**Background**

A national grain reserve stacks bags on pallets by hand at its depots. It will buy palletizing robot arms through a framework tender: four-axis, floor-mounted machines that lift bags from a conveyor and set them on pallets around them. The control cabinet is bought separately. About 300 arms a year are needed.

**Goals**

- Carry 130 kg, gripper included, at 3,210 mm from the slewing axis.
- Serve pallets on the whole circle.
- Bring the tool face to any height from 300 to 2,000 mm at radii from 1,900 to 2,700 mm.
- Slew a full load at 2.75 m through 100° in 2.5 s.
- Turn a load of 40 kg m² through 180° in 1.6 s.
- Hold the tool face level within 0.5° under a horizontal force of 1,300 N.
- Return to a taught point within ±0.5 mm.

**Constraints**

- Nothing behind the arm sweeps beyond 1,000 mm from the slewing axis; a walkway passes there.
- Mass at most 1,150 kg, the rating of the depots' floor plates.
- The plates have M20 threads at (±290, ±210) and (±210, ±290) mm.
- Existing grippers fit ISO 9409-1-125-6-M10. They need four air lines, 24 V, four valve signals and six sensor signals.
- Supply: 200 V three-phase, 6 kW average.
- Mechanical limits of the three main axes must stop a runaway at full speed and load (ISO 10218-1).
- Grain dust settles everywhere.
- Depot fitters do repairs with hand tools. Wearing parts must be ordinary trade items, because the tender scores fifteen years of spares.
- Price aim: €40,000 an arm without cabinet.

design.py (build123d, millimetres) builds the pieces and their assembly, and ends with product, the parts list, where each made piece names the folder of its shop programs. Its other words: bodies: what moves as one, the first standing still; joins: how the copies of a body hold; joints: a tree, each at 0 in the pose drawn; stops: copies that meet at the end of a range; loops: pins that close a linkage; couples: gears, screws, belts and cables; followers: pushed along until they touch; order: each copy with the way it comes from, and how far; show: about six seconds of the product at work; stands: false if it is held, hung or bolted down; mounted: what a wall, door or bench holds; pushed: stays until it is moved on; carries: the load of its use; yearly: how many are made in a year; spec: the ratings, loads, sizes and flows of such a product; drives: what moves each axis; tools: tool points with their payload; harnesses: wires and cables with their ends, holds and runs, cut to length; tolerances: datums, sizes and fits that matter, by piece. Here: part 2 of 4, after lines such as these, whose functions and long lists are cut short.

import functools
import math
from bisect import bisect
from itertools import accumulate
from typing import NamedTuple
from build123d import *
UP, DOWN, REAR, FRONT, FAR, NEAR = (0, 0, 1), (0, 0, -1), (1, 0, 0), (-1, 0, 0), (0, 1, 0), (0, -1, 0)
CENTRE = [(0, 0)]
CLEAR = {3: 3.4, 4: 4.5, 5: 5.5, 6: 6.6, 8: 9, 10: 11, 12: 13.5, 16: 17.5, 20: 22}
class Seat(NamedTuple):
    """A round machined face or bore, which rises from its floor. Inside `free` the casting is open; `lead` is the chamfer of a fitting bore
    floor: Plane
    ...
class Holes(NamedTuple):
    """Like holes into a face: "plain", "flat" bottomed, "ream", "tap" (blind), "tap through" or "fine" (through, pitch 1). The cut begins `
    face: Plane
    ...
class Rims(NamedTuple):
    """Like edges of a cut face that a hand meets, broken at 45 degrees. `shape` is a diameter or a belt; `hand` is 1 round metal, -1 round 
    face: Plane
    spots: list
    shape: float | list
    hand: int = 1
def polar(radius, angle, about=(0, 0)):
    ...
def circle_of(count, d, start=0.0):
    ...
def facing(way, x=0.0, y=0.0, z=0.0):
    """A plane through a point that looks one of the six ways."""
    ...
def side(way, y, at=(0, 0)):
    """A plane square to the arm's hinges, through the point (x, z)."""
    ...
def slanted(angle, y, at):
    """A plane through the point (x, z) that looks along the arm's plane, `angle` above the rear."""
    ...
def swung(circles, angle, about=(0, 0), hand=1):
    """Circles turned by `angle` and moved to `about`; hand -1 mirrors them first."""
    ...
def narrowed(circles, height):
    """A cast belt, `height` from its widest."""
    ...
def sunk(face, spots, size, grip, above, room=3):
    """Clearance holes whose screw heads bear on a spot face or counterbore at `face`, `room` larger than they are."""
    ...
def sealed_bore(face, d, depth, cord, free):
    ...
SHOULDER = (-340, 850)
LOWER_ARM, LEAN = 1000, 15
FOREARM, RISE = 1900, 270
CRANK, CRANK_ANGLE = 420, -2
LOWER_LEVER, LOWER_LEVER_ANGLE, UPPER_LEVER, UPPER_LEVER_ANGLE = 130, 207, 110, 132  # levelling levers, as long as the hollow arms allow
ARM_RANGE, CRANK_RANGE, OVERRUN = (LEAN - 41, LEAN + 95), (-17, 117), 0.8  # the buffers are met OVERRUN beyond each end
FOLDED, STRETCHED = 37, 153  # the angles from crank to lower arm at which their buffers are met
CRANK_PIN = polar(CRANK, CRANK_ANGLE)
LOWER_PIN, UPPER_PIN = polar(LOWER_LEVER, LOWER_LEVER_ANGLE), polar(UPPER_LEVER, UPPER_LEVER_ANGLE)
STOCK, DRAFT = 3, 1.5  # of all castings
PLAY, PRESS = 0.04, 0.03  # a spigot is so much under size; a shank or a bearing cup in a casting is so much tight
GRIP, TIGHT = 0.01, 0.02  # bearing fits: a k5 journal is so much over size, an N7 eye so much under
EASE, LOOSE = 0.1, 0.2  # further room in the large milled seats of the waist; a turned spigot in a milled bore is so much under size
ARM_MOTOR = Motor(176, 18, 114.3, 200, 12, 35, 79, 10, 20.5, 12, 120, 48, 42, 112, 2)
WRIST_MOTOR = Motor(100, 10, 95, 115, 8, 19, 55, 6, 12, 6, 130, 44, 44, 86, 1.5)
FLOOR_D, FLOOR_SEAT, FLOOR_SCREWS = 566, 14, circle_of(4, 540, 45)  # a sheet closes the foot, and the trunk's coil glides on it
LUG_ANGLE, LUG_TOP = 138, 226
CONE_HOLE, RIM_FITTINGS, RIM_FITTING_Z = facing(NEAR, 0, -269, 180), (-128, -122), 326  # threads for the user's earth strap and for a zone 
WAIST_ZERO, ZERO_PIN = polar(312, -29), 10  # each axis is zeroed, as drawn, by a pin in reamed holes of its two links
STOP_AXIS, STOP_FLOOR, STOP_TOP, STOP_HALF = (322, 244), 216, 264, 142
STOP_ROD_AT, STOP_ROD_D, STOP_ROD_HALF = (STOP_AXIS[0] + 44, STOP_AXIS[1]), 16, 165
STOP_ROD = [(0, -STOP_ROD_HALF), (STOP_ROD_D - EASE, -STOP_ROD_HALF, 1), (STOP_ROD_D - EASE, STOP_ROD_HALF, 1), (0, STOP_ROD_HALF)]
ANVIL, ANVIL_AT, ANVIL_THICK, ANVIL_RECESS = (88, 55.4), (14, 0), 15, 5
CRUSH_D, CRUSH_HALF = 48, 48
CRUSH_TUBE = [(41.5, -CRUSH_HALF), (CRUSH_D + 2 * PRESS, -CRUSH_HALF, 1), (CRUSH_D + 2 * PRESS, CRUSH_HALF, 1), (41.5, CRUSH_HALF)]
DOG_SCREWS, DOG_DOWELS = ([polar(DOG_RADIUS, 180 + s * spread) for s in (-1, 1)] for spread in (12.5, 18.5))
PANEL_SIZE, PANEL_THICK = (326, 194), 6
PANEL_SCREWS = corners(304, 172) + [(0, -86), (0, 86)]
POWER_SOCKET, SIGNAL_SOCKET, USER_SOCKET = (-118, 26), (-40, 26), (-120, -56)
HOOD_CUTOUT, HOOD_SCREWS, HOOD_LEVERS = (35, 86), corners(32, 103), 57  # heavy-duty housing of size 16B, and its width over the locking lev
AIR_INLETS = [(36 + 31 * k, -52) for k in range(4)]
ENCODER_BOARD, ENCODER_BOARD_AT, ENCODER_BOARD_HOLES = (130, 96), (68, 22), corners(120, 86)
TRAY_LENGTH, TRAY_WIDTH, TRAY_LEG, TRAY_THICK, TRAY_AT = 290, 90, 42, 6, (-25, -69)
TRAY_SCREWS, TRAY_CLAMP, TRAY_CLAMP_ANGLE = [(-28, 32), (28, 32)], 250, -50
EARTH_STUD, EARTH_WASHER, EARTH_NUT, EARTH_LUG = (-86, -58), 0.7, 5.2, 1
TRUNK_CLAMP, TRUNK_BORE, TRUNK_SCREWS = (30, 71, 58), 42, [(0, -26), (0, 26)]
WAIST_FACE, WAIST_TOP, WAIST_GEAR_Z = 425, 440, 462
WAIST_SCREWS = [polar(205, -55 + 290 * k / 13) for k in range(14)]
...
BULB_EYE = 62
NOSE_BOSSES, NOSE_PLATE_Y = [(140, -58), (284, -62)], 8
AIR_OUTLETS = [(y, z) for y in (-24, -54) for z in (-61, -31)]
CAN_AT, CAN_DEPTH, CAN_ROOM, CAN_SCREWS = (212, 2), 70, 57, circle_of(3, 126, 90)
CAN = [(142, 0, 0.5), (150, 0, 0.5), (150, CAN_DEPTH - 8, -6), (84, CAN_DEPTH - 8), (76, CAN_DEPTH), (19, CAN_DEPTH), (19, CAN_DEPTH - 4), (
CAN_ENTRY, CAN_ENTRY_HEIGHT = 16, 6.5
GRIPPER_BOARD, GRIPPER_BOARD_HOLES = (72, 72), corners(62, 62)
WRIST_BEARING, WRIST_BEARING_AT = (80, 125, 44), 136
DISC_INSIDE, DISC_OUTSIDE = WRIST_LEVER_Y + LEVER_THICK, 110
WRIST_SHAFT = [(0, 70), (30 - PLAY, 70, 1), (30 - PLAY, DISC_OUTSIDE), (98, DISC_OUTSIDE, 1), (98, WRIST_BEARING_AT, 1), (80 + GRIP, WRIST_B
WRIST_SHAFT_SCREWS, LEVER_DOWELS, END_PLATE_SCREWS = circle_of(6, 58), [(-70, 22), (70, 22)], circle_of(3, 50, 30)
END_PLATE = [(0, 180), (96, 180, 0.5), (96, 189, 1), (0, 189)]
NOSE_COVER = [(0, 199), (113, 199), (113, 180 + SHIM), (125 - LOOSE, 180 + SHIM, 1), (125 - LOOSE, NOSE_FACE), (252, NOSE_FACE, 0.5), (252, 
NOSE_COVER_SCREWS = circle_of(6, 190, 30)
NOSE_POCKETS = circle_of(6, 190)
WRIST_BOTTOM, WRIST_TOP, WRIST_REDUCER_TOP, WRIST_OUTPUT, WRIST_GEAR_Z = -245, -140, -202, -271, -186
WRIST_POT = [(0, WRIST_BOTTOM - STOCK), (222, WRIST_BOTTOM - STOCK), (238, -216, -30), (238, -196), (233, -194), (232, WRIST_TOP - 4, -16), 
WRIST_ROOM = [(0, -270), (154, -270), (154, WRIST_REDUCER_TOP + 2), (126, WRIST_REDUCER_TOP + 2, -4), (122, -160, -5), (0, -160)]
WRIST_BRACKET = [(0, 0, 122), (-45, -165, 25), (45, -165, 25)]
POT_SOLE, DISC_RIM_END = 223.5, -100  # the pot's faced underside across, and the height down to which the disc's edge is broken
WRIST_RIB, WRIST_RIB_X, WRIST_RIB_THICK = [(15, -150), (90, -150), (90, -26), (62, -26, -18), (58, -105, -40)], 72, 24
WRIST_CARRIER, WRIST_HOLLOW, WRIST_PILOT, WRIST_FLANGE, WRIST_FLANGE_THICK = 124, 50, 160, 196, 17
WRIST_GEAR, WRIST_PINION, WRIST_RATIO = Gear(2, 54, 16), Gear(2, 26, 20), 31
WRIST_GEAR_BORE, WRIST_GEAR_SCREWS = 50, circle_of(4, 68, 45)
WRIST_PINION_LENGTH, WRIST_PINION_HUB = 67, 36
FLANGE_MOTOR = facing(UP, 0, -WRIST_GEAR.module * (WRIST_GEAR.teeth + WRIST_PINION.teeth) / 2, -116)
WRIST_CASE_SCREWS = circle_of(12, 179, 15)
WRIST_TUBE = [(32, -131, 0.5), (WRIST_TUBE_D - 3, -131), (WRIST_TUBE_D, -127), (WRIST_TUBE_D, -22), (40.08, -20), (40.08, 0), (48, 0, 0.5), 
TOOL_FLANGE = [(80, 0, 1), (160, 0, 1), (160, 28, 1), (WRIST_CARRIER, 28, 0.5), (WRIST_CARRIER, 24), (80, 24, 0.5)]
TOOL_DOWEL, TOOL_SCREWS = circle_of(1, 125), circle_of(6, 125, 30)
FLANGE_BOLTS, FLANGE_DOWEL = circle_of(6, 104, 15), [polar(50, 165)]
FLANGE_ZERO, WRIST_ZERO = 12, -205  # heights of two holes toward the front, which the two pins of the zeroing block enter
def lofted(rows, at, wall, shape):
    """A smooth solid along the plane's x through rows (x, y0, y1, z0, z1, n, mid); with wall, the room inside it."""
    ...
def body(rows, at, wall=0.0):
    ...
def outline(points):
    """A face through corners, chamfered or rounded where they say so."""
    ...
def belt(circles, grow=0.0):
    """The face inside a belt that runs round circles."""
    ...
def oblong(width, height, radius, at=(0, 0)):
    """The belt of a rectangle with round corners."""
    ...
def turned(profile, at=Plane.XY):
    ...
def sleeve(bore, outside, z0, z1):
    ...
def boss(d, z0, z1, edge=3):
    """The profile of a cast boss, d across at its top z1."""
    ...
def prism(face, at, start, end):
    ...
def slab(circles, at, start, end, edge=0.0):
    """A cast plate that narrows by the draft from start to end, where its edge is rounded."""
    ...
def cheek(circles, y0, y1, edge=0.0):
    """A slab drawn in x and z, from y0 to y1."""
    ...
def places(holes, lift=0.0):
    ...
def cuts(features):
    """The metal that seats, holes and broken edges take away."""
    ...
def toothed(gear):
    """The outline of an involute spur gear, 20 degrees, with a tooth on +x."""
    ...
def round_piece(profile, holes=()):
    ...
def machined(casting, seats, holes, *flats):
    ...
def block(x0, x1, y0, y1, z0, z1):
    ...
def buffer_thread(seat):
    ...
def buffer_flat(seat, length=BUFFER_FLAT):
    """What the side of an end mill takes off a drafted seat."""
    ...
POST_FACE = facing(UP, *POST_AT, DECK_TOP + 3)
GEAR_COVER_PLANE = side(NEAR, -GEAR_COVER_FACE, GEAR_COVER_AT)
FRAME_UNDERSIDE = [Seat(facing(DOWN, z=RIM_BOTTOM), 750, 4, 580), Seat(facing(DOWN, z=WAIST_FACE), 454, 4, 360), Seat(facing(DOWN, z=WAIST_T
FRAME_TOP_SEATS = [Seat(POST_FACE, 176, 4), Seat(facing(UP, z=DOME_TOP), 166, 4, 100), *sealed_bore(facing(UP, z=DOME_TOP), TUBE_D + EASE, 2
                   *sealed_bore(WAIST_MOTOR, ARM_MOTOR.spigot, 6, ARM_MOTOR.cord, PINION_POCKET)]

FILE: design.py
CHEEK_SEATS = {way: [Seat(side(way, way[1] * CHEEK_OUTSIDE, SHOULDER), 380, 4, ADAPTER_D - 4), Seat(side(way, way[1] * CASE_FACE, SHOULDER), SHOULDER_FLANGE + 6, 4, SHOULDER_PILOT - 10),
                     Seat(side(way, way[1] * (CASE_BACK - 6), SHOULDER), ADAPTER_POCKET, CHEEK_OUTSIDE - CASE_BACK + 7, ADAPTER_POCKET - 2 * STOCK),
                     Seat(side(way, way[1] * (CHEEK_INSIDE - 1), SHOULDER), SHOULDER_PILOT, CASE_FACE - CHEEK_INSIDE + 1, SHOULDER_PILOT - 2 * STOCK, 1)] for way in (NEAR, FAR)}
WINDOW_SEAT = Seat(side(NEAR, SEALING_CAP + 2 - GEAR_COVER_FACE, GEAR_WINDOW_AT), GEAR_WINDOW, SEALING_CAP + 2, GEAR_WINDOW - 2 * STOCK, 1)
WAIST_SCREW_HOLES = sunk(facing(UP, z=FLOOR_TOP - 2), WAIST_SCREWS, 12, FLOOR_TOP - 2 - WAIST_FACE, 6)
WAIST_MOTOR_THREADS = Holes(WAIST_MOTOR, circle_of(4, ARM_MOTOR.circle, 45), 12, 22, "tap")
TUBE_THREADS = Holes(facing(UP, z=DOME_TOP), TUBE_SCREWS, 6, 11, "tap")
POST_THREADS, POST_DOWEL_HOLES = Holes(POST_FACE, POST_SCREWS, 12, 20, "tap"), Holes(POST_FACE, POST_DOWELS, 10, 14, "ream")
GEAR_COVER_THREADS = Holes(GEAR_COVER_PLANE, GEAR_COVER_SCREWS, 6, 14, "tap")
DOG_THREADS, DOG_DOWEL_HOLES = Holes(facing(DOWN, z=RIM_BOTTOM), DOG_SCREWS, 16, 24, "tap"), Holes(facing(DOWN, z=RIM_BOTTOM), DOG_DOWELS, 16 - TIGHT, 19, "ream")
FRAME_ZEROS = [Holes(facing(DOWN, *WAIST_ZERO, RIM_BOTTOM), CENTRE, ZERO_PIN, 48, "ream"),
               *(Holes(side(way, way[1] * CHEEK_OUTSIDE, polar(ZERO_RADIUS, a, SHOULDER)), CENTRE, ZERO_PIN, CHEEK_OUTSIDE - CHEEK_INSIDE + 1, "ream") for way, a in ((NEAR, ARM_ZERO), (FAR, CRANK_ZERO)))]
REST_ANGLE = CRANK_ANGLE + CRANK_RANGE[0] - OVERRUN
FRAME_BUFFER = slanted(REST_ANGLE + 90, CRANK_REST_Y, polar(CRANK_REST[0], REST_ANGLE, SHOULDER)).offset(CRANK_REST[1] - LONG_BUFFER_HEIGHT)
RIM_THREADS = Holes(facing(DOWN, z=RIM_BOTTOM), RIM_HOLES, 12, 42, "tap through")
CASE_THREADS = [Holes(side(way, way[1] * CASE_FACE, SHOULDER), CASE_SCREWS, 12, CASE_FACE - CHEEK_INSIDE, "tap through") for way in (NEAR, FAR)]
FRAME_CLAMP_THREADS = Holes(FRAME_CLAMP, TRUNK_SCREWS, 6, 14, "tap")
FRAME_PLUG = Holes(facing(UP, z=DOME_TOP - 1), DOME_PLUGS, 10, 14, "tap through")
FRAME_HOLES = [*WAIST_SCREW_HOLES, WAIST_MOTOR_THREADS, TUBE_THREADS, POST_THREADS, POST_DOWEL_HOLES, GEAR_COVER_THREADS, DOG_THREADS, DOG_DOWEL_HOLES, RIM_THREADS, FRAME_CLAMP_THREADS, FRAME_PLUG, *CASE_THREADS,
               *FRAME_ZEROS, buffer_thread(FRAME_BUFFER), *(Holes(facing(REAR, z=RIM_FITTING_Z).rotated((0, 0, a)).offset(RIM[1][0] / 2), CENTRE, 6, 12, "tap") for a in RIM_FITTINGS)]
MOTOR_PAD = ARM_MOTOR.square + 4


@functools.cache
def frame_skin():
    with BuildPart() as skin:
        add(turned(RIM))
        add(body(NECK, Plane.ZX) & block(-500, 500, 3 - CHEEK_OUTSIDE, CHEEK_OUTSIDE - 3, 0, 700))
        for way in (NEAR, FAR):
            add(cheek([*FLANK, FLANK_HOLLOWS[way]], 0, way[1] * (CHEEK_OUTSIDE - 2), 24))
        add(cheek(oblong(GEAR_COVER[0] + 22, GEAR_COVER[1] + 22, 22, GEAR_COVER_AT), -270, -GEAR_COVER_FACE, 4))
        add([turned(boss(70, RIM_BOTTOM - STOCK, top, 12), facing(UP, *polar(328, angle))) for angle, top in ((LUG_ANGLE, 366), (LUG_ANGLE - 180, 354))])
    return skin.part


@functools.cache
def frame_casting():
    well = [(DECK_EDGE, DECK_TOP + 60), (DECK_EDGE, 585, -20), (-135, FLOOR_TOP, -20), (150, FLOOR_TOP, -10), (150, 490), (400, 490), (400, 1100), (DECK_EDGE, 1100)]
    pad = block(-500, FLANK_PAD_END, -CHEEK_OUTSIDE, FLANK_PAD - WELL_HALF, FLANK_PAD_FOOT, SHOULDER[1])
    with BuildPart() as frame:
        add(frame_skin())
        add(block(-700, 0, -CHEEK_INSIDE - 6, CHEEK_INSIDE + 6, DECK_TOP, 1100), mode=Mode.SUBTRACT)
        add(body(NECK, Plane.ZX, FRAME_WALL) & (block(-500, 500, -WELL_HALF, WELL_HALF, FLOOR_TOP, DECK_TOP - 26) - pad), mode=Mode.SUBTRACT)
        add(prism(outline(well), Plane.XZ, -WELL_HALF, WELL_HALF) - pad, mode=Mode.SUBTRACT)
        add(prism(belt(oblong(96, 60, 14, (CRANK_REST_Y, FLOOR_TOP + 34))), Plane.YZ, 140, 300), mode=Mode.SUBTRACT)
        for hand, tip, end in zip((-1, 1), ARM_TIPS, ARM_RANGE):
            add(cheek(swung(CHEEK_LUG, tip + end + hand * OVERRUN, SHOULDER, hand), -CHEEK_INSIDE - 2, ARM_BUFFER_Y - 32, 4))
        add(cheek(swung(CHEEK_LUG, CRANK_TIP + CRANK_RANGE[1] + OVERRUN, SHOULDER), CHEEK_INSIDE + 2, CRANK_BUFFER_Y + 34, 4))
        add(turned(boss(BUFFER_SEAT + 6, -38, 0, 2), FRAME_BUFFER))
        for way in (NEAR, FAR):
            add(turned(CHEEK, side(way, 0, SHOULDER)))
            add(turned(CHEEK_ROOM, side(way, 0, SHOULDER)), mode=Mode.SUBTRACT)
        add(turned(DOME))
        add(prism(belt(oblong(MOTOR_PAD + 6, MOTOR_PAD + 6, 16)), WAIST_MOTOR, -95, STOCK))
        add(prism(belt(oblong(POST_FOOT[0] + 4, POST_FOOT[1] + 4, 10)), POST_FACE, -10, STOCK))
        add(prism(belt(oblong(*TRUNK_CLAMP[:2], 8)), FRAME_CLAMP, -80, 0))
        add(turned(SKIRT_ROOM), mode=Mode.SUBTRACT)
        add(turned(sleeve(0, PINION_POCKET, WAIST_TOP - WAIST_MOTOR.origin.Z, 10), WAIST_MOTOR), mode=Mode.SUBTRACT)
        add(turned(sleeve(0, GEAR_WINDOW - 2 * STOCK, 190, 320), side(NEAR, 0, GEAR_WINDOW_AT)), mode=Mode.SUBTRACT)
        add(turned(sleeve(0, CABLE_PORT_D, -320, 320), side(FAR, 0, CABLE_PORT)), mode=Mode.SUBTRACT)
        with BuildSketch(facing(REAR, -360, *FRONT_WINDOW_AT)):
            SlotOverall(*FRONT_WINDOW, rotation=FRONT_WINDOW_SLANT)
        extrude(amount=128, mode=Mode.SUBTRACT)
    return frame.part


def make_turning_frame():
    return machined(frame_casting(), FRAME_UNDERSIDE + FRAME_TOP_SEATS + CHEEK_SEATS[NEAR] + CHEEK_SEATS[FAR] + [WINDOW_SEAT], FRAME_HOLES, prism(belt(oblong(MOTOR_PAD, MOTOR_PAD, 10)), WAIST_MOTOR, 0, 4))


# ---- Levelling post, about the shoulder axis

POST_SOLE = facing(DOWN, POST_AT[0] - SHOULDER[0], POST_AT[1], POST_FACE.origin.Z - SHOULDER[1])
POST_TOP = facing(UP, *POST_SOLE.offset(-POST_FOOT_THICK).origin)


def pin_face(face):
    """The face on which a levelling pin stands, with x pointing away from its lever's hub."""
    return Plane(face.origin, x_dir=face.origin - face.z_dir * face.origin.dot(face.z_dir), z_dir=face.z_dir)


def pin_seat(face):
    return Seat(Plane(Location(pin_face(face)) * Pos(PIN_THROW, 0, -PIN_SEAT)), PIN_SEAT_D, PIN_SEAT, 0, 0.5)


def pin_thread(face):
    return Holes(face.offset(-PIN_SEAT), CENTRE, 10, LEVER_THICK - PIN_SEAT + STOCK, "tap through")


POST_PIN = side(FAR, BELL_Y + LEVER_THICK, LOWER_PIN)
POST_SEATS = [Seat(POST_PIN, 70, 4), pin_seat(POST_PIN), Seat(side(NEAR, POST_CLAMP_Y, POST_CLAMP), 40, 4)]
POST_HOLES = [*sunk(POST_TOP, POST_SCREWS, 12, POST_FOOT_THICK, 6), Holes(POST_SOLE, POST_DOWELS, 10, POST_FOOT_THICK + 5, "ream"), pin_thread(POST_PIN)._replace(kind="tap"),
              Holes(side(FAR, POST_AT[1] + POST_HALF, POST_CLAMP), CENTRE, CLEAR[8], 50)]


@functools.cache
def post_casting():
    x, y, z = POST_SOLE.origin
    with BuildPart() as post:
        for way in (-1, 1):
            add(cheek(oblong(POST_FOOT[0], POST_FOOT_THICK + 2 * STOCK + 1, 4, (x, z + POST_FOOT_THICK / 2)), y, y + way * POST_FOOT[1] / 2))
            add(cheek([(x - 42, z + 16, 12), (x + 42, z + 16, 12), (*POST_CLAMP, 30), (*LOWER_PIN, 32), (x - 118, z + 50, -60)], y, y + way * POST_HALF, 4))
        add(turned(boss(52, -10, STOCK, 1), POST_PIN))
    return post.part


def make_levelling_post():
    return machined(post_casting(), [Seat(POST_SOLE, 176, 4), *POST_SEATS], POST_HOLES)


# ---- Lower arm, about the shoulder axis, z toward the elbow

def hub_seats(way):
    """Where a shoulder reducer's output sits."""
    return [Seat(side(way, way[1] * (HUB_FACE + 6)), SHOULDER_PILOT + 4, 4, SHOULDER_CARRIER - 10), Seat(side(way, way[1] * HUB_FACE), SHOULDER_CARRIER, 6, 110, 1)]


def hub_holes(way, web, zero, turn=0):
    """Blind threads, the grease plug, the dowel that clocks the reducer, and the zeroing hole."""
    face = side(way, way[1] * HUB_FACE).rotated((0, -turn, 0))
    return [Holes(face, HUB_BOLTS, 16, 46 if way == NEAR else 37, "tap"), Holes(side(way, way[1] * 145), [(x, -way[1] * z) for x, z in HUB_PLUG], 10, web, "tap through"),
            Holes(face, HUB_DOWEL, 10, 12, "ream"), Holes(side(way, way[1] * 200, polar(ZERO_RADIUS, zero + turn)), CENTRE, ZERO_PIN, 18, "ream")]


EAR_SEATS = {way: [Seat(side(way, way[1] * EAR_FACE, (0, LOWER_ARM)), EAR_D + 6, 4, 100), Seat(side(way, way[1] * (FORK_HALF - 1), (0, LOWER_ARM)), ELBOW_BEARING[1] - PRESS, EAR_FACE - FORK_HALF + 1, 104, 1)] for way in (NEAR, FAR)}
EAR_RIMS = {way: Rims(face.floor, CENTRE, EAR_D) for way, (face, _) in EAR_SEATS.items()}
ARM_BUFFERS = [slanted(tip + LEAN + hand * 90, ARM_BUFFER_Y, polar(BUFFER_RADIUS, tip + LEAN)).offset(-BUFFER_HEIGHT) for hand, tip in zip((-1, 1), ARM_TIPS)]
FOLD_BUFFER = slanted(-FOLDED, FOLD_Y, polar(CRANK, 90 - FOLDED)).offset(-FOLD_FLAT - LONG_BUFFER_HEIGHT)
STRETCH_BUFFER = slanted(180 - STRETCHED, STRETCH_Y, polar(STRETCH_AT, 90 - STRETCHED, (0, LOWER_ARM))).offset(-TAIL[1][2] - LONG_BUFFER_HEIGHT)
ARM_CLAMP_HOLES = Holes(side(NEAR, -ARM_CLAMP_BOSS), ARM_CLAMPS, 9, ARM_CLAMP_BOSS - ARM_CLAMP_PAD + 1)
ARM_HOLDS = Holes(side(FAR, 160), [(x, -z) for x, z in ARM_CLAMPS], 9, 40)  # for screws that hold it on the router
ARM_HOLES = [*hub_holes(NEAR, 145 - HUB_WEB, ARM_ZERO, LEAN), *map(buffer_thread, [*ARM_BUFFERS, FOLD_BUFFER, STRETCH_BUFFER]),
             *(Holes(side(way, way[1] * EAR_FACE, (0, LOWER_ARM)).rotated((0, -LEAN, 0)), CAP_SCREWS, 8, 18, "tap") for way in (NEAR, FAR))]


@functools.cache
def arm_body(wall=0.0):
    """Flat sides and back, and a broad bevel along each front edge."""
    def bevelled(s, front, back, near, far, *_):
        halves = [[(front + 4, y - way * ARM_BEVEL[1], wall - 26), (front + ARM_BEVEL[0], y, wall - 70), (back - 5, y, wall - 20)][::way] for y, way in ((far, 1), (near, -1))]
        return Plane.YZ.offset(s) * outline([(front, 0), *halves[0], (back, 0), *halves[1]]).outer_wire()
    return lofted([(*row, 2, 0) for row in ARM], Plane.ZX, wall, bevelled)


@functools.cache
def arm_casting():
    mouth = [(-300, -50), (300, -50), (300, MOUTH_TOP + 110), (40, MOUTH_TOP, -100), (-300, MOUTH_TOP)]
    root = Solid.make_loft([Plane.XY.offset(z) * outline([(front, near, -40), (back, near, -30), (back + 60, 200), (front - 120, 200)]).outer_wire() for z, front, back, near in ARM_ROOT], ruled=True)
    shank = prism(outline([(-200, ARM_ROOT[-1][0] - 1), (200, ARM_ROOT[-1][0] - 1), (200, ARM_ROOM_TOP - 50), (0, ARM_ROOM_TOP + 90), (-200, ARM_ROOM_TOP - 50)]), Plane.YZ, -300, 300)
    lug = [*swung(LUG_SEAT, ARM_TIPS[0] + LEAN), *swung(LUG_SEAT, ARM_TIPS[1] + LEAN, hand=-1)]
    fold_x, _, fold_z = FOLD_BUFFER.origin
    with BuildPart() as arm:
        add(arm_body())
        add(arm_body(ARM_WALL) & (root + shank), mode=Mode.SUBTRACT)
        add(prism(outline(mouth), Plane.XZ, -200, -10), mode=Mode.SUBTRACT)
        add(prism(outline(ARM_ARCH), Plane.YZ, -300, 300), mode=Mode.SUBTRACT)
        add(turned([(0, 90), (146, 90), (146, 130), (344, 130), (344, 220), (0, 220)], side(NEAR, 0)), mode=Mode.SUBTRACT)
        add(turned(ARM_HUB, side(NEAR, 0)))
        add([cheek(swung(HUB_POCKET, angle), -190, -HUB_POCKET_FLOOR, 10) for angle in range(0, 360, 45)], mode=Mode.SUBTRACT)
        for way in (NEAR, FAR):
            add(turned(boss(EAR_D, 100, EAR_FACE + STOCK), side(way, 0, (0, LOWER_ARM))))
        add(arm_body(ARM_WALL / 2) & prism(belt(oblong(126, 160, 25, (0, -36))), STRETCH_BUFFER, -36, 70))
        add(prism(belt(oblong(90, 210, 25)), STRETCH_BUFFER, 0, 90), mode=Mode.SUBTRACT)
        add(prism(outline(FORK), Plane.YZ, -300, 300), mode=Mode.SUBTRACT)
        add(turned(sleeve(0, ELBOW_BEARING[1] - 2 * STOCK, -200, 200), side(FAR, 0, (0, LOWER_ARM))), mode=Mode.SUBTRACT)
        add([turned(boss(80, ARM_CLAMP_PAD, ARM_CLAMP_BOSS, 1), side(NEAR, 0, at)) for at in ARM_CLAMPS])
        add(cheek([*lug, (0, 0, -CHEEK_RADIUS - 5)], -160, -ARM_LUG_TOP, 3))
        add(cheek(swung(LUG_POCKET, ARM_LUG_ANGLE), -120, -200, 10), mode=Mode.SUBTRACT)
        add(turned(boss(34, 170, 199.5, 1), side(NEAR, 0, polar(ZERO_RADIUS + 4, ARM_ZERO + LEAN))))
        add(cheek(swung(FOLD_PAD, -FOLDED, (fold_x, fold_z)), 0, FOLD_Y + 36, 3))
    return arm.part


def make_lower_arm():
    return machined(arm_casting(), hub_seats(NEAR) + EAR_SEATS[NEAR] + EAR_SEATS[FAR], [*ARM_HOLES, ARM_CLAMP_HOLES, ARM_HOLDS, *EAR_RIMS.values()], *map(buffer_flat, [*ARM_BUFFERS, FOLD_BUFFER]))


# ---- Crank, counterweights and rear link

PIN_NEAR_SEATS = [Seat(side(NEAR, LINK_FACE, CRANK_PIN), 100, 4, 40), Seat(side(NEAR, PIN_BOSS_END + 4, CRANK_PIN), PIN_BORE, PIN_BOSS_END + 4 - LINK_FACE, PIN_BORE - 2 * STOCK, 1)]
PIN_FAR_SEAT = Seat(side(FAR, PIN_BOSS_END, CRANK_PIN), 76, 4, 40)
CRANK_NEAR_SEATS = [*PIN_NEAR_SEATS, Seat(side(NEAR, CRANK_NEAR, WEIGHT_AT), 250, 4)]
CRANK_FAR_SEATS = [*hub_seats(FAR), PIN_FAR_SEAT, Seat(side(FAR, CRANK_FAR, WEIGHT_AT), WEIGHT_PAD + 8, 4)]
WEIGHT_DOWELS = [(0, -39), (0, 39)]
CRANK_HOLDS = Holes(side(FAR, CRANK_FAR - 3), [(x, -z) for x, z, _ in CRANK_POCKETS[1]], 9, 24)  # for screws that hold it on the router
CRANK_BUFFER = slanted(CRANK_TIP + 90, CRANK_BUFFER_Y, polar(BUFFER_RADIUS, CRANK_TIP)).offset(-BUFFER_HEIGHT)
CRANK_HOLES = [*hub_holes(FAR, 40, CRANK_ZERO), buffer_thread(CRANK_BUFFER), Holes(side(FAR, CRANK_FAR, WEIGHT_AT), WEIGHT_BOLTS, CLEAR[20], CRANK_FAR - CRANK_NEAR + 1),
               Holes(side(FAR, CRANK_FAR, WEIGHT_AT), WEIGHT_DOWELS, 12, CRANK_FAR - CRANK_NEAR + 1, "ream"), Holes(side(NEAR, 105), [CRANK_EYE], 16, 32, "tap")]

@functools.cache
def crank_casting():
    lug = swung(CRANK_LUG, CRANK_TIP, hand=-1)
    web = [(60, -110, 45), (*lug[1][:2], 12), (290, -80, 40)]
    with BuildPart() as crank:
        add([cheek(web, CRANK_PARTING, y, 3) for y in (CRANK_NEAR + 12, CRANK_FAR - 4)])
        add(cheek(CRANK_PLATE, CRANK_PARTING, CRANK_NEAR - STOCK, 10))
        add(cheek(CRANK_PLATE, CRANK_PARTING, CRANK_FAR - 3, 6))
        for pocket in CRANK_POCKETS:
            add(cheek(pocket, CRANK_NEAR - 10, CRANK_PARTING - 3, 10), mode=Mode.SUBTRACT)
        add(turned([(0, 140), (SHOULDER_PILOT + 20, 140, 15), (SHOULDER_PILOT + 20, 220), (0, 220)], side(FAR, 0)), mode=Mode.SUBTRACT)
        add(turned(CRANK_HUB, side(FAR, 0)))
        add(turned(boss(ZERO_BOSS, CRANK_PARTING, CRANK_FAR, 1), side(FAR, 0, polar(ZERO_RADIUS, CRANK_ZERO))))
        add(turned(boss(WEIGHT_PAD, CRANK_PARTING, CRANK_FAR + STOCK), side(FAR, 0, WEIGHT_AT)))
        add(turned(boss(PIN_BOSS - 20, -150, 0, 8), side(NEAR, 0, CRANK_PIN)))
        add(cheek(swung([(FOLD_FLAT - 10, -24, 12), (FOLD_FLAT - 10, 24, 12), (0, 0, 56)], CRANK_ANGLE + 90, CRANK_PIN), 150, FOLD_Y - 36, 4))
        add(cheek(lug, CRANK_PARTING, CRANK_LUG_TOP, 1))
        add(turned(boss(90, -210, -PIN_BOSS_END - STOCK, 5), side(NEAR, 0, CRANK_PIN)), mode=Mode.SUBTRACT)
        add(turned(sleeve(0, PIN_BORE - 2 * STOCK, -10, 100), side(FAR, 0, CRANK_PIN)), mode=Mode.SUBTRACT)
    return crank.part


def make_crank():
    return machined(crank_casting(), CRANK_NEAR_SEATS + CRANK_FAR_SEATS, [*CRANK_HOLES, CRANK_HOLDS], buffer_flat(CRANK_BUFFER, CRANK_LUG_FLAT))


NEAR_WEIGHT_SEAT = Seat(side(FAR, CRANK_NEAR, WEIGHT_AT), 236, 4)
NEAR_WEIGHT_HOLES = [Holes(NEAR_WEIGHT_SEAT.floor, WEIGHT_BOLTS, 20, 42, "tap"), Holes(NEAR_WEIGHT_SEAT.floor, WEIGHT_DOWELS, 12.2, 14)]


@functools.cache
def near_weight_casting():
    with BuildPart() as weight:
        for way in (-1, 1):
            add(cheek(WING, WING_PARTING, WING_PARTING + way * WING_HALF, 18))
        add(cheek([(x, z, r - WING_RIM) for x, z, r in WING], WING_PARTING + WING_HALF + 1, WING_PARTING + 3, 6), mode=Mode.SUBTRACT)
        add(cheek(WEIGHT_BEAM, WING_PARTING, CRANK_NEAR + STOCK))
    return weight.part


def make_near_counterweight():
    return machined(near_weight_casting(), [NEAR_WEIGHT_SEAT], NEAR_WEIGHT_HOLES)


FAR_WEIGHT_SEAT = Seat(side(NEAR, CRANK_FAR, WEIGHT_AT), WEIGHT_PAD, 4)
FAR_WEIGHT_PARTING = CRANK_FAR + 3 + FAR_WEIGHT_THICK / 2
LIFTING_THREADS = Holes(side(NEAR, CRANK_FAR + 3), [(1020, -40), (1040, 60)], 12, FAR_WEIGHT_THICK, "tap through")  # they hold it on the router and take eye bolts
FAR_WEIGHT_HOLES = [*sunk(side(FAR, CRANK_FAR + 38, WEIGHT_AT), WEIGHT_BOLTS, 20, 38, 22), Holes(FAR_WEIGHT_SEAT.floor, WEIGHT_DOWELS, 12.2, 14), LIFTING_THREADS]


@functools.cache
def far_weight_casting():
    with BuildPart() as weight:
        for way in (-1, 1):
            add(cheek(FAR_WEIGHT, FAR_WEIGHT_PARTING, FAR_WEIGHT_PARTING + way * FAR_WEIGHT_THICK / 2, 12))
        add(turned(boss(WEIGHT_PAD - 16, -10, STOCK), FAR_WEIGHT_SEAT.floor))
    return weight.part


def make_far_counterweight():
    return machined(far_weight_casting(), [FAR_WEIGHT_SEAT], FAR_WEIGHT_HOLES)


LINK_EYES = [(0, 0), (0, LOWER_ARM)]
LINK_SEATS = [seat for at in LINK_EYES for seat in (Seat(side(NEAR, LINK_NEAR, at), LINK_EYE + 4, 4, 96), Seat(side(NEAR, LINK_SHOULDER, at), LINK_BEARING[1], LINK_SHOULDER - LINK_NEAR, 98, 1))]
LINK_HOLES = [Holes(side(NEAR, LINK_NEAR, at), LINK_CAP_SCREWS, 6, 15, "tap") for at in LINK_EYES]
LINK_RIMS = Rims(side(NEAR, LINK_NEAR), LINK_EYES, LINK_EYE - 2)
LINK_HOLDS = Holes(side(NEAR, LINK_MIDDLE - LINK_HALF), [(0, 110), (0, LOWER_ARM - 110)], CLEAR[6], 2 * LINK_HALF + 1)  # for screws that hold it on the router


@functools.cache
def link_casting():
    eye = [(0, -LINK_EYE_HALF), (LINK_EYE - 2, -LINK_EYE_HALF, -8), (LINK_EYE, 0), (LINK_EYE - 2, LINK_EYE_HALF + STOCK, -3), (0, LINK_EYE_HALF + STOCK)]
    with BuildPart() as link:
        for way in (-1, 1):
            add(cheek(LINK_SHANK, LINK_MIDDLE, LINK_MIDDLE + way * LINK_HALF, 8))
        for at in LINK_EYES:
            add(turned(eye, side(NEAR, LINK_MIDDLE, at)))
            add(turned(sleeve(0, 100, -50, 50), side(NEAR, LINK_MIDDLE, at)), mode=Mode.SUBTRACT)
    return link.part


def make_rear_link():
    return machined(link_casting(), LINK_SEATS, [*LINK_HOLES, LINK_HOLDS, LINK_RIMS])


# ---- Elbow housing

SEAM_FACE, SEAM_BACK = facing(FRONT, SEAM, 0, RISE), facing(REAR, SEAM, 0, RISE)
ACCESS_PLANE = side(NEAR, -ACCESS_FACE, ACCESS_AT)
HOUSING_SEAM_SEATS = [Seat(SEAM_FACE, SEAM_D + 6, 4, SEAM_BORE - 4), Seat(SEAM_FACE.offset(-8), SEAM_SPIGOT, 8, SEAM_BORE, 1)]
HOUSING_SEATS = {way: [Seat(side(way, way[1] * HOUSING_FACE), HOUSING_BOSS + 6, 4, 50), Seat(side(way, way[1] * (HOUSING_INSIDE - 3)), ELBOW_BORE, HOUSING_FACE - HOUSING_INSIDE + 3, ELBOW_BORE - 2 * STOCK, 1)] for way in (NEAR, FAR)}
SEAM_SCREW_HOLES = sunk(SEAM_BACK.offset(SEAM_GRIP), SEAM_SCREWS, 12, SEAM_GRIP, 80, room=7)
ACCESS_THREADS = Holes(ACCESS_PLANE, ACCESS_SCREWS, 6, 12, "tap")
FITTING_THREADS = [Holes(side(way, way[1] * 122), [(x, -way[1] * z) for x, z in HOUSING_HOLES[way == NEAR:]], 10, 30, "tap through") for way in (NEAR, FAR)]
HOUSING_CLAMP_HOLE = Holes(side(NEAR, -HOUSING_CLAMP_BOSS), HOUSING_HOLES[:1], CLEAR[8], 30)
SHAFT_THREADS = Holes(facing(DOWN, z=-HOUSING_BOSS / 2), SHAFT_SCREWS, 10, (HOUSING_BOSS - ELBOW_BORE) / 2, "tap through", 4)
HOUSING_DRILLING = [*SEAM_SCREW_HOLES, SHAFT_THREADS, Holes(SEAM_FACE, [(x, -y) for x, y in SEAM_DOWEL], 10, 13, "ream"), ACCESS_THREADS, *FITTING_THREADS, HOUSING_CLAMP_HOLE,
                    Holes(slanted(90 - HOUSING_SLOPE, 0, (0, HOUSING_TOP)), HOUSING_EYES, 12, 24, "tap through")]


@functools.cache
def housing_casting():
    underside = [(-190, -150), (-190, 92, -10), (0, 150), (165, 60), (165, -150)]
    screw_bosses = [place * turned(sleeve(0, 41, 0, 80)) for place in places(SEAM_SCREW_HOLES[0])[2:-2]]
    with BuildPart() as housing:
        add(body(HUMP, Plane.XZ))
        add(turned(HOUSING_FLANGE, SEAM_BACK))
        add((body(HUMP, Plane.XZ, HUMP_WALL) & block(-186, 255, -200, 200, -200, 600)) - screw_bosses, mode=Mode.SUBTRACT)
        add(cheek(TAIL, 0, TAIL_THICK, 10))
        add(turned(boss(PIN_BOSS, 0, PIN_BOSS_END + STOCK, 10), side(FAR, 0, CRANK_PIN)))
        add(turned([(0, -20), (SEAM_BORE, -20), (SEAM_BORE, 30), (180, 80), (0, 80)], SEAM_BACK), mode=Mode.SUBTRACT)
        add(prism(outline(underside), Plane.XZ, -HOUSING_INSIDE, HOUSING_INSIDE), mode=Mode.SUBTRACT)
        for way in (NEAR, FAR):
            add(turned(boss(HOUSING_BOSS, HOUSING_INSIDE - 2, HOUSING_FACE + STOCK), side(way, 0)))
        add(slab([(x, y, r + 5) for x, y, r in ACCESS_COVER], ACCESS_PLANE, -22, 0))
        add(turned(sleeve(0, ACCESS_D, -40, 10), ACCESS_PLANE), mode=Mode.SUBTRACT)
        add(turned(boss(32, HOUSING_CLAMP_PAD, HOUSING_CLAMP_BOSS), side(NEAR, 0, HOUSING_HOLES[0])))
        add(turned(sleeve(0, ELBOW_BORE - 2 * STOCK, -150, 150), side(FAR, 0)), mode=Mode.SUBTRACT)
        add(turned(sleeve(0, PIN_BORE - 2 * STOCK, -10, 100), side(FAR, 0, CRANK_PIN)), mode=Mode.SUBTRACT)
    return housing.part


def make_elbow_housing():
    return machined(housing_casting(), [*HOUSING_SEAM_SEATS, *HOUSING_SEATS[NEAR], *HOUSING_SEATS[FAR], *PIN_NEAR_SEATS, PIN_FAR_SEAT], HOUSING_DRILLING)


# ---- Forearm: the bulb about its own axis, the tube about the wrist pivot

def neck_opening():
    """Room for the harness, and a slot in which the upper rod rises and falls."""
    with BuildSketch() as opening:
        Circle(NECK_BORE / 2)
        with Locations((ROD_SLOT_Y, 0)):
            RectangleRounded(*ROD_SLOT, 10)
    return opening.face()


BULB_SPIGOT = [(0, -20), (400, -20), (400, 1.5), (SEAM_D, 1.5), (SEAM_D - 3, 0), (SEAM_SPIGOT - LOOSE, 0), (SEAM_SPIGOT - LOOSE, -7, 1), (0, -7)]
NECK_RECESS = Seat(facing(DOWN, z=BULB_FLOOR), 218, 3)
NECK_RIM = Rims(facing(UP, z=BULB_LENGTH), CENTRE, NECK_D)
NECK_SCREW_HOLES = Holes(NECK_RECESS.floor, NECK_SCREWS, CLEAR[12], BULB_LENGTH - BULB_FLOOR + 1)
BULB_HOLES = [Holes(facing(DOWN), SEAM_SCREWS, 12, 35, "tap"), Holes(facing(DOWN), SEAM_DOWEL, 10, 12, "ream"), NECK_SCREW_HOLES, Holes(facing(UP, z=BULB_LENGTH), NECK_DOWELS, 10, 13, "ream"),
              Holes(facing(FRONT, -SEAM_D / 2, 0, BULB_EYE), CENTRE, 12, 14, "tap through")]


@functools.cache
def bulb_casting():
    with BuildPart() as bulb:
        add(turned(BULB))
        add(turned(BULB_ROOM), mode=Mode.SUBTRACT)
        add(prism(neck_opening(), Plane.XY, BULB_FLOOR - 10, BULB_LENGTH + 10), mode=Mode.SUBTRACT)
    return bulb.part


def make_forearm_bulb():
    return machined(bulb_casting(), [Seat(facing(UP, z=BULB_LENGTH), 250, 4), NECK_RECESS], [*BULB_HOLES, NECK_RIM], turned(BULB_SPIGOT))


TUBE_FACE = facing(REAR, TUBE_END)
NOSE_SEATS = [Seat(side(FAR, NOSE_FACE), NOSE_D + 4, 4, 100), Seat(side(FAR, WRIST_BEARING_AT), WRIST_BEARING[1], NOSE_FACE - WRIST_BEARING_AT, 104, 1)]
PAD_SEATS = [*(Seat(side(NEAR, -PAD_FACE, at), 190, 4) for at in PADS), *(Seat(side(NEAR, NOSE_PLATE_Y, at), 30, 4) for at in NOSE_BOSSES)]
NOSE_RIM, PAD_RIMS = Rims(side(FAR, NOSE_FACE), CENTRE, NOSE_D - 4), Rims(side(NEAR, -PAD_FACE), PADS, narrowed(oblong(*PAD_SIZE), PAD_FACE - PAD_ROOT))
TUBE_CLAMP_HOLES = Holes(side(NEAR, -PAD_FACE), [PADS[0], *DUCT_CLAMPS], 9, PAD_FACE - TUBE_CLAMP_PAD + 1)
TUBE_HOLDS = Holes(side(FAR, 118), PADS, 9, 18)  # for screws that hold it on the router
NOSE_THREADS = Holes(side(NEAR, NOSE_PLATE_Y), NOSE_BOSSES, 8, 20, "tap")
TUBE_HOLES = [Holes(TUBE_FACE, NECK_SCREWS, 12, 36, "tap"), Holes(TUBE_FACE, NECK_DOWELS, 10, 12, "ream"), Holes(side(FAR, NOSE_FACE), NOSE_COVER_SCREWS, 8, 18, "tap"), NOSE_THREADS]


@functools.cache
def forearm_casting():
    with BuildPart() as forearm:
        add(body(TUBE, Plane.XZ))
        add([cheek(oblong(*PAD_SIZE, at), -PAD_ROOT, -PAD_FACE - STOCK) for at in PADS])
        add(body(TUBE_ROOM, Plane.XZ), mode=Mode.SUBTRACT)
        add(turned(boss(NOSE_D - 4, NOSE_INSIDE - 10, NOSE_FACE + STOCK), side(FAR, 0)))
        add(prism(outline(SCOOP), Plane.XY, -200, 200), mode=Mode.SUBTRACT)
        add(prism(neck_opening(), TUBE_FACE, -52, 10), mode=Mode.SUBTRACT)
        add(turned(sleeve(0, 106, 100, 200), side(FAR, 0)), mode=Mode.SUBTRACT)
        add([turned(boss(64, -110, -TUBE_CLAMP_PAD), side(FAR, 0, at)) for at in TUBE_CLAMP_HOLES.spots])
        add([turned(boss(17, -10, PAD_SINK, 1), side(FAR, -PAD_FACE, at)) for at in TUBE_CLAMP_HOLES.spots], mode=Mode.SUBTRACT)
        add([turned(boss(44, -10, 55, 10), side(NEAR, NOSE_FACE, at)) for at in NOSE_POCKETS], mode=Mode.SUBTRACT)
        add([turned(boss(24, -reach, STOCK - NOSE_PLATE_Y, 1), side(NEAR, 0, at)) for at, reach in zip(NOSE_BOSSES, (150, 130))])
    return forearm.part


def make_forearm():
    return machined(forearm_casting(), [*NOSE_SEATS, *PAD_SEATS, Seat(TUBE_FACE, 250, 4)], [*TUBE_HOLES, TUBE_CLAMP_HOLES, TUBE_HOLDS, NOSE_RIM, PAD_RIMS])


# ---- Wrist housing

WRIST_SEATS = {
    DOWN: [Seat(facing(DOWN, z=WRIST_BOTTOM), 232, 4, 150), Seat(facing(DOWN, z=WRIST_REDUCER_TOP + 1), WRIST_PILOT, WRIST_REDUCER_TOP + 1 - WRIST_BOTTOM, 154, 1)],
    UP: [Seat(FLANGE_MOTOR, 146, 4, 60), *sealed_bore(FLANGE_MOTOR, WRIST_MOTOR.spigot, 5, WRIST_MOTOR.cord, 62), Seat(facing(UP, z=WRIST_TOP), 52, 4), Seat(facing(UP, z=-161), 40, WRIST_TOP + 161, 0, 0.5)],
    FAR: [Seat(side(FAR, DISC_OUTSIDE), 290, 4), Seat(side(FAR, DISC_OUTSIDE, (78, -130)), 62, 4), Seat(side(FAR, DISC_INSIDE - 4), 30, DISC_OUTSIDE - DISC_INSIDE + 4, 0, 1)]}
LEVER_PAD = [(0, -2, 48), (72, 20, 24), (0, 8, 96), (*polar(92, UPPER_LEVER_ANGLE), 28), (-84, 18, 24)]
WRIST_CASE_THREADS = Holes(facing(DOWN, z=WRIST_BOTTOM), WRIST_CASE_SCREWS, 8, 22, "tap")
FLANGE_MOTOR_THREADS = Holes(FLANGE_MOTOR, circle_of(4, WRIST_MOTOR.circle, 45), 8, 18, "tap")
WRIST_PLUGS = [Holes(facing(way, z=-178).offset(116.5), CENTRE, 10, 14, "tap") for way in (REAR, FAR)]
WRIST_HOLES = [WRIST_CASE_THREADS, FLANGE_MOTOR_THREADS, Holes(side(FAR, DISC_OUTSIDE), WRIST_SHAFT_SCREWS, CLEAR[10], 28), Holes(side(FAR, DISC_OUTSIDE), [(x, -z) for x, z in LEVER_DOWELS], 10, 28, "ream"),
               *(plug._replace(d=6, depth=60, kind="plain") for plug in WRIST_PLUGS), *WRIST_PLUGS, Holes(facing(FRONT, -119, 0, WRIST_ZERO), CENTRE, 8, 14, "ream")]
LEVER_SEATS = [Seat(side(NEAR, DISC_INSIDE, (x, z)), d, 4) for x, z, d in ((0, 0, 128), (-78, 18, 84), (70, 18, 84), (-10, 98, 246))]
WRIST_PAD = oblong(WRIST_MOTOR.square + 6, WRIST_MOTOR.square + 6, 14)
POT_RIM, WRIST_PAD_RIM = Rims(facing(DOWN, z=WRIST_BOTTOM), CENTRE, POT_SOLE), Rims(FLANGE_MOTOR, CENTRE, WRIST_PAD)
DISC_RIM = Rims(side(FAR, DISC_OUTSIDE), CENTRE, narrowed(swung(WRIST_BRACKET, 180), DISC_OUTSIDE - DISC_INSIDE - 1))


@functools.cache
def wrist_casting():
    with BuildPart() as wrist:
        add(turned(WRIST_POT))
        add(cheek(WRIST_BRACKET, DISC_INSIDE + 1, DISC_OUTSIDE + STOCK, 2))
        add(cheek(LEVER_PAD, DISC_INSIDE + 2, DISC_INSIDE - STOCK))
        for x in (-WRIST_RIB_X, WRIST_RIB_X):
            add(prism(outline(WRIST_RIB), Plane.YZ, x - WRIST_RIB_THICK / 2, x + WRIST_RIB_THICK / 2))
        add(slab(WRIST_PAD, FLANGE_MOTOR, STOCK, -30, 6))
        add(turned([(0, -115), (50, -115), (92, -92, -30), (96, -20), (0, -20)], FLANGE_MOTOR))
        add(turned(WRIST_ROOM), mode=Mode.SUBTRACT)
        add(turned(sleeve(0, 64, -88, 10), FLANGE_MOTOR), mode=Mode.SUBTRACT)
    return wrist.part


def make_wrist_housing():
    return machined(wrist_casting(), [*WRIST_SEATS[DOWN], *WRIST_SEATS[UP], *WRIST_SEATS[FAR], *LEVER_SEATS], [*WRIST_HOLES, POT_RIM, WRIST_PAD_RIM], cuts([DISC_RIM])[0].split(facing(UP, z=DISC_RIM_END)))


# ---- Turned pieces

WAIST_TUBE_HOLES = [Holes(facing(UP, z=8), TUBE_SCREWS, CLEAR[6], 9)]
ADAPTER_PLUG_THREADS = Holes(facing(UP, z=MOTOR_FACE), ADAPTER_PLUGS, 10, MOTOR_FACE - ADAPTER_INSIDE, "tap through")
ADAPTER_SCREW_SEAT = MOTOR_FACE - 13
ADAPTER_HOLES = [*sunk(facing(UP, z=ADAPTER_SCREW_SEAT), CASE_SCREWS, 12, ADAPTER_SCREW_SEAT - CASE_BACK, 14), Holes(facing(UP, z=MOTOR_FACE), circle_of(4, ARM_MOTOR.circle, 45), 12, 20, "tap"), ADAPTER_PLUG_THREADS]
ADAPTER_RIMS = Rims(facing(UP, z=MOTOR_FACE), CASE_SCREWS, ADAPTER_HOLES[0].d, -1)
LINK_CAP_HOLES = [*sunk(facing(UP, z=4.5), LINK_CAP_SCREWS, 6, 4.5, 7), Holes(facing(UP, z=11), NIPPLE_AT, 6, 11, "tap through")]
LINK_PIN_HOLES = [Holes(facing(UP, z=LINK_PIN_LENGTH), CENTRE, 16, 34, "tap")]
ELBOW_END_HOLES = [Holes(facing(UP, z=TRUNNION[-1][1]), CENTRE, 16, 34, "tap")]  # for a screw puller
ELBOW_CAP_HOLES = sunk(facing(UP, z=6), CAP_SCREWS, 8, 6, 10)
WRIST_SHAFT_HOLES = [Holes(facing(DOWN, z=DISC_OUTSIDE), WRIST_SHAFT_SCREWS, 10, 23, "tap"), Holes(facing(UP, z=179), END_PLATE_SCREWS, 8, 18, "tap")]
END_PLATE_HOLES = [Holes(facing(UP, z=189), END_PLATE_SCREWS, CLEAR[8], 10)]
NOSE_COVER_HOLES = sunk(facing(UP, z=NOSE_FACE + 6), NOSE_COVER_SCREWS, 8, 6, 17)
TOOL_FLANGE_HOLES = [*sunk(facing(DOWN, z=11), FLANGE_BOLTS, 10, 13, 12, room=2), Holes(facing(DOWN), TOOL_SCREWS, 10, 16, "tap"), Holes(facing(DOWN), TOOL_DOWEL, 10, 12, "ream"),
                     Holes(facing(UP, z=24), [(x, -y) for x, y in FLANGE_DOWEL], 10, 12, "ream", 4)]
TOOL_FLANGE_RIMS = [Rims(facing(DOWN), FLANGE_BOLTS, TOOL_FLANGE_HOLES[0].d, -1), Rims(facing(DOWN), TOOL_SCREWS + TOOL_DOWEL, 10, -1)]
FLANGE_ZERO_HOLE = Holes(facing(FRONT, -80, 0, FLANGE_ZERO), CENTRE, 8, 10, "ream")
SPANNER_HOLES = Holes(facing(UP, z=PIN_HEAD + 6), circle_of(2, 25), 3, 3)
CAN_HOLES = [Holes(facing(UP, z=CAN_DEPTH - 8), CAN_SCREWS, CLEAR[5], 6), Holes(facing(UP, z=CAN_DEPTH), CENTRE, 20, 4, "fine"), Holes(facing(REAR, 76, 0, CAN_ENTRY_HEIGHT), CENTRE, CAN_ENTRY, 7, "flat")]
WAIST_GEAR_HOLES = [Holes(facing(UP, z=WAIST_GEAR.width), WAIST_GEAR_SCREWS, CLEAR[8], WAIST_GEAR.width + 1)]
WRIST_GEAR_HOLES = [Holes(facing(UP, z=WRIST_GEAR.width), WRIST_GEAR_SCREWS, CLEAR[6], WRIST_GEAR.width + 1)]
CUP_HOLE = Holes(facing(DOWN), CENTRE, CLEAR[12], CUP_FLOOR + 1)


def make_waist_tube():
    return round_piece(WAIST_TUBE, WAIST_TUBE_HOLES)


def make_stop_rod():
    return round_piece(STOP_ROD)


def make_crush_tube():
    return round_piece(CRUSH_TUBE)


def cup_profile(d, height):
    """A stop's cup, open at the top, where a recess in its lip holds the buffer."""
    lip, recess = height - CUP_LIP, height + BUFFER_PROUD - BUFFER_THICK
    return [(0, 0), (d, 0, 0.5), (d, lip, -1), (CUP_LIP_D, lip, 0.5), (CUP_LIP_D, height, 0.5), (BUFFER_D + 2 * LOOSE, height), (BUFFER_D + 2 * LOOSE, recess), (CUP_BORE, recess, 0.5), (CUP_BORE, CUP_FLOOR, -1), (0, CUP_FLOOR)]


def make_arm_cup():
    return round_piece(cup_profile(*ARM_CUP), [CUP_HOLE])


def make_crank_cup():
    return round_piece(cup_profile(*CRANK_CUP), [CUP_HOLE])


def make_long_cup():
    return round_piece(cup_profile(*LONG_CUP), [CUP_HOLE])


def make_motor_adapter():
    return round_piece(ADAPTER, [*ADAPTER_HOLES, ADAPTER_RIMS])


def make_clamp_cover():
    return round_piece(CLAMP_COVER)


def make_link_cap():
    return round_piece(LINK_CAP, LINK_CAP_HOLES)


def make_link_pin():
    return round_piece(LINK_PIN, LINK_PIN_HOLES)


def make_link_spacer():
    return round_piece(LINK_SPACER)


def make_keeper():
    return round_piece(KEEPER)


def make_elbow_shaft():
    return round_piece(ELBOW_SHAFT, ELBOW_END_HOLES)


def make_elbow_stub():
    return round_piece(ELBOW_STUB, ELBOW_END_HOLES)


def make_elbow_cap():
    return round_piece(ELBOW_CAP, ELBOW_CAP_HOLES)


def make_levelling_pin():
    with BuildPart() as pin:
        add(turned(LEVEL_PIN))
        add(turned(PIN_SPIGOT, facing(UP, PIN_THROW)))
        add(cuts([Holes(facing(UP, z=2), CENTRE, CLEAR[10], PIN_SEAT + 2), SPANNER_HOLES]), mode=Mode.SUBTRACT)
    return pin.part


def make_cable_duct():
    return round_piece(sleeve(DUCT_D - 2 * DUCT_WALL, DUCT_D, *DUCT_ENDS))


def make_wrist_shaft():
    return round_piece(WRIST_SHAFT, WRIST_SHAFT_HOLES)


def make_end_plate():
    return round_piece(END_PLATE, END_PLATE_HOLES)

def make_nose_cover():
    return round_piece(NOSE_COVER, NOSE_COVER_HOLES)


def make_wrist_tube():
    return round_piece(WRIST_TUBE)


def make_tool_flange():
    return round_piece(TOOL_FLANGE, [*TOOL_FLANGE_HOLES, FLANGE_ZERO_HOLE, *TOOL_FLANGE_RIMS])


def make_service_can():
    return round_piece(CAN, CAN_HOLES)


# ---- Gears

def gear_blank(gear, bore, hub=0, length=0):
    tip = gear.module * (gear.teeth + 2)
    upper = [(tip, gear.width), (hub, gear.width), (hub, length, 1), (bore, length, 0.5)] if hub else [(tip, gear.width), (bore, gear.width, 0.5)]
    return [(bore, 0, 0.5), (tip, 0), *upper]


def centre_gear(gear, bore, holes):
    with BuildPart() as wheel:
        extrude(toothed(gear), gear.width)
        add(turned([(0, -0.5), (bore + 2, -0.5), (bore, 0.5), (bore, gear.width - 0.5), (bore + 2, gear.width + 0.5), (0, gear.width + 0.5)]), mode=Mode.SUBTRACT)
        add(cuts(holes), mode=Mode.SUBTRACT)
    return wheel.part


def pinion(gear, motor, hub, length):
    with BuildPart() as wheel:
        extrude(toothed(gear), gear.width)
        add(turned([(0, 1), (hub, 1), (hub, length, 1), (0, length)]))
        add(turned([(0, -0.5), (motor.shaft + 2, -0.5), (motor.shaft, 0.5), (motor.shaft, length - 0.5), (motor.shaft + 2, length + 0.5), (0, length + 0.5)]), mode=Mode.SUBTRACT)
        add(block(0, motor.key_top + 0.3, -motor.key / 2, motor.key / 2, -1, length + 1), mode=Mode.SUBTRACT)
    return wheel.part


def make_waist_gear():
    return centre_gear(WAIST_GEAR, WAIST_GEAR_BORE, WAIST_GEAR_HOLES)


def make_wrist_gear():
    return centre_gear(WRIST_GEAR, WRIST_GEAR_BORE, WRIST_GEAR_HOLES)


def make_waist_pinion():
    return pinion(WAIST_PINION, ARM_MOTOR, WAIST_PINION_HUB, WAIST_PINION_LENGTH)


def make_wrist_pinion():
    return pinion(WRIST_PINION, WRIST_MOTOR, WRIST_PINION_HUB, WRIST_PINION_LENGTH)


# ---- Pieces of plate and sheet, lying on z = 0

def shifted(spots, at):
    return [(x + at[0], y + at[1]) for x, y in spots]


def pierced(face, *rounds):
    """A flat with round holes, given as (diameter, spots)."""
    with BuildSketch() as flat:
        add(face)
        for d, spots in rounds:
            with Locations(*spots):
                Circle(d / 2, mode=Mode.SUBTRACT)
    return flat.face()


def plate(flat, thickness, features=()):
    with BuildPart() as piece:
        extrude(flat, thickness, dir=UP)
        if features:
            add(cuts(features), mode=Mode.SUBTRACT)
    return piece.part


def eye_bore(at, d, thickness):
    return Seat(facing(UP, *at, -1), d, thickness + 1, d - 4, 0.5)


PANEL_TOP = facing(UP, z=PANEL_THICK)
PANEL_RIM = Rims(PANEL_TOP, CENTRE, oblong(*PANEL_SIZE, 8))
HOOD_THREADS = Holes(PANEL_TOP, shifted(HOOD_SCREWS, POWER_SOCKET) + shifted(HOOD_SCREWS, SIGNAL_SOCKET), 4, PANEL_THICK, "tap through")
PANEL_STANDOFFS, NOSE_STANDOFFS = shifted(ENCODER_BOARD_HOLES, ENCODER_BOARD_AT), shifted(GRIPPER_BOARD_HOLES, CAN_AT)
PANEL_HOLES = [HOOD_THREADS, Holes(PANEL_TOP, [USER_SOCKET, *AIR_INLETS], 20, PANEL_THICK, "fine"), Holes(PANEL_TOP, [*shifted(TRAY_SCREWS, TRAY_AT), EARTH_STUD], 6, PANEL_THICK, "tap through"),
               Holes(PANEL_TOP, PANEL_STANDOFFS, 4.2, PANEL_THICK + 1)]
TRAY_THREADS = Holes(facing(UP, -TRAY_CLAMP, 0, TRAY_THICK).rotated((0, 0, TRAY_CLAMP_ANGLE)), TRUNK_SCREWS, 6, TRAY_THICK, "tap through")
NOSE_BEND, NOSE_PLATE_TOP = 330, facing(UP, z=COVER_THICK)
NOSE_TAB_FACE = facing(FRONT, NOSE_BEND + COVER_THICK)
AIR_OUTLET_THREADS = Holes(NOSE_TAB_FACE, [(z, y - NOSE_PLATE_Y) for y, z in AIR_OUTLETS], 20, COVER_THICK, "fine")
NOSE_PLATE_HOLES = [Holes(NOSE_PLATE_TOP, shifted(CAN_SCREWS, CAN_AT), 6.4, COVER_THICK + 1), Holes(NOSE_PLATE_TOP, NOSE_STANDOFFS, 4.2, COVER_THICK + 1), AIR_OUTLET_THREADS]
ANVIL_SEAT = Seat(facing(UP, z=ANVIL_THICK - ANVIL_RECESS), CRUSH_D, ANVIL_RECESS, 0, 0.5)
ANVIL_HOLE = Holes(facing(UP, z=ANVIL_THICK), [(STOP_ROD_AT[0] - STOP_AXIS[0], 0)], STOP_ROD_D, ANVIL_THICK + 1, "ream")
BELL_PINS = facing(UP, *UPPER_PIN, LEVER_THICK), facing(DOWN, *LOWER_PIN)
BELL_CRANK_SEATS = {UP: [eye_bore((0, 0), BELL_BEARING[1] - TIGHT, LEVER_THICK), pin_seat(BELL_PINS[0])], DOWN: [pin_seat(BELL_PINS[1])]}
BELL_CRANK_HOLES = [pin_thread(face) for face in BELL_PINS]
LEVER_TOP = facing(UP, z=LEVER_THICK)
WRIST_LEVER_SEAT = pin_seat(facing(UP, *UPPER_PIN, LEVER_THICK))
WRIST_LEVER_HOLES = [pin_thread(facing(UP, *UPPER_PIN, LEVER_THICK)), *sunk(LEVER_TOP.offset(-11), WRIST_SHAFT_SCREWS, 10, LEVER_THICK - 11, 12), Holes(LEVER_TOP, LEVER_DOWELS, 10, LEVER_THICK + 1, "ream")]
LOWER_ROD_BORES = [eye_bore(at, ROD_BEARING[1] - TIGHT, ROD_THICK) for at in LOWER_EYES]
LOWER_ROD_HOLDS = Holes(facing(UP, z=ROD_THICK), [(0, 70), (-6, LOWER_ARM - 50)], CLEAR[6], ROD_THICK + 1)  # for screws that hold it on the router
UPPER_ROD_BORES = [Holes(facing(UP, *at, ROD_THICK / 2).rotated((0, ROD_SLANT, 0)).offset(ROD_THICK / 2 + 2), CENTRE, ROD_BEARING[1] - TIGHT, ROD_THICK + 4, "flat") for at in UPPER_EYES]


def panel_flat():
    with BuildSketch() as flat:
        add(pierced(belt(PANEL_RIM.shape), (CLEAR[6], PANEL_SCREWS)))
        with Locations(POWER_SOCKET, SIGNAL_SOCKET):
            RectangleRounded(*HOOD_CUTOUT, 2, mode=Mode.SUBTRACT)
    return flat.face()


def base_floor_flat():
    return pierced(Face(Wire.make_circle(FLOOR_D / 2)), (CLEAR[6], FLOOR_SCREWS))


def gear_cover_flat():
    return pierced(belt(oblong(*GEAR_COVER, 14)), (CLEAR[6], GEAR_COVER_SCREWS))


def access_cover_flat():
    return pierced(belt(ACCESS_COVER), (CLEAR[6], ACCESS_SCREWS))


def anvil_flat():
    return belt(oblong(*ANVIL, 8, ANVIL_AT))


def rod_flat(shank, eyes):
    with BuildSketch() as flat:
        add(outline(shank))
        with Locations(*eyes):
            Circle(ROD_EYE)
            Circle(ROD_BEARING[1] / 2 - 3, mode=Mode.SUBTRACT)
    return flat.face()


def upper_rod_flat():
    return pierced(rod_flat(UPPER_ROD, UPPER_EYES), (44, UPPER_ROD_WINDOWS))


def wrist_lever_flat():
    return pierced(belt(WRIST_LEVER), (31, CENTRE))


def make_connector_plate():
    return plate(panel_flat(), PANEL_THICK, [*PANEL_HOLES, PANEL_RIM])


def make_base_floor():
    return plate(base_floor_flat(), COVER_THICK)


def make_gear_cover():
    return plate(gear_cover_flat(), COVER_THICK)


def make_access_cover():
    return plate(access_cover_flat(), COVER_THICK)


def make_stop_anvil():
    return plate(anvil_flat(), ANVIL_THICK, [ANVIL_SEAT, ANVIL_HOLE])


def make_lower_rod():
    return plate(rod_flat(LOWER_ROD, LOWER_EYES), ROD_THICK, [*LOWER_ROD_BORES, LOWER_ROD_HOLDS])


def make_upper_rod():
    return plate(upper_rod_flat(), ROD_THICK, UPPER_ROD_BORES)


def make_bell_crank():
    return plate(belt(BELL_CRANK), LEVER_THICK, BELL_CRANK_SEATS[UP] + BELL_CRANK_SEATS[DOWN] + BELL_CRANK_HOLES)
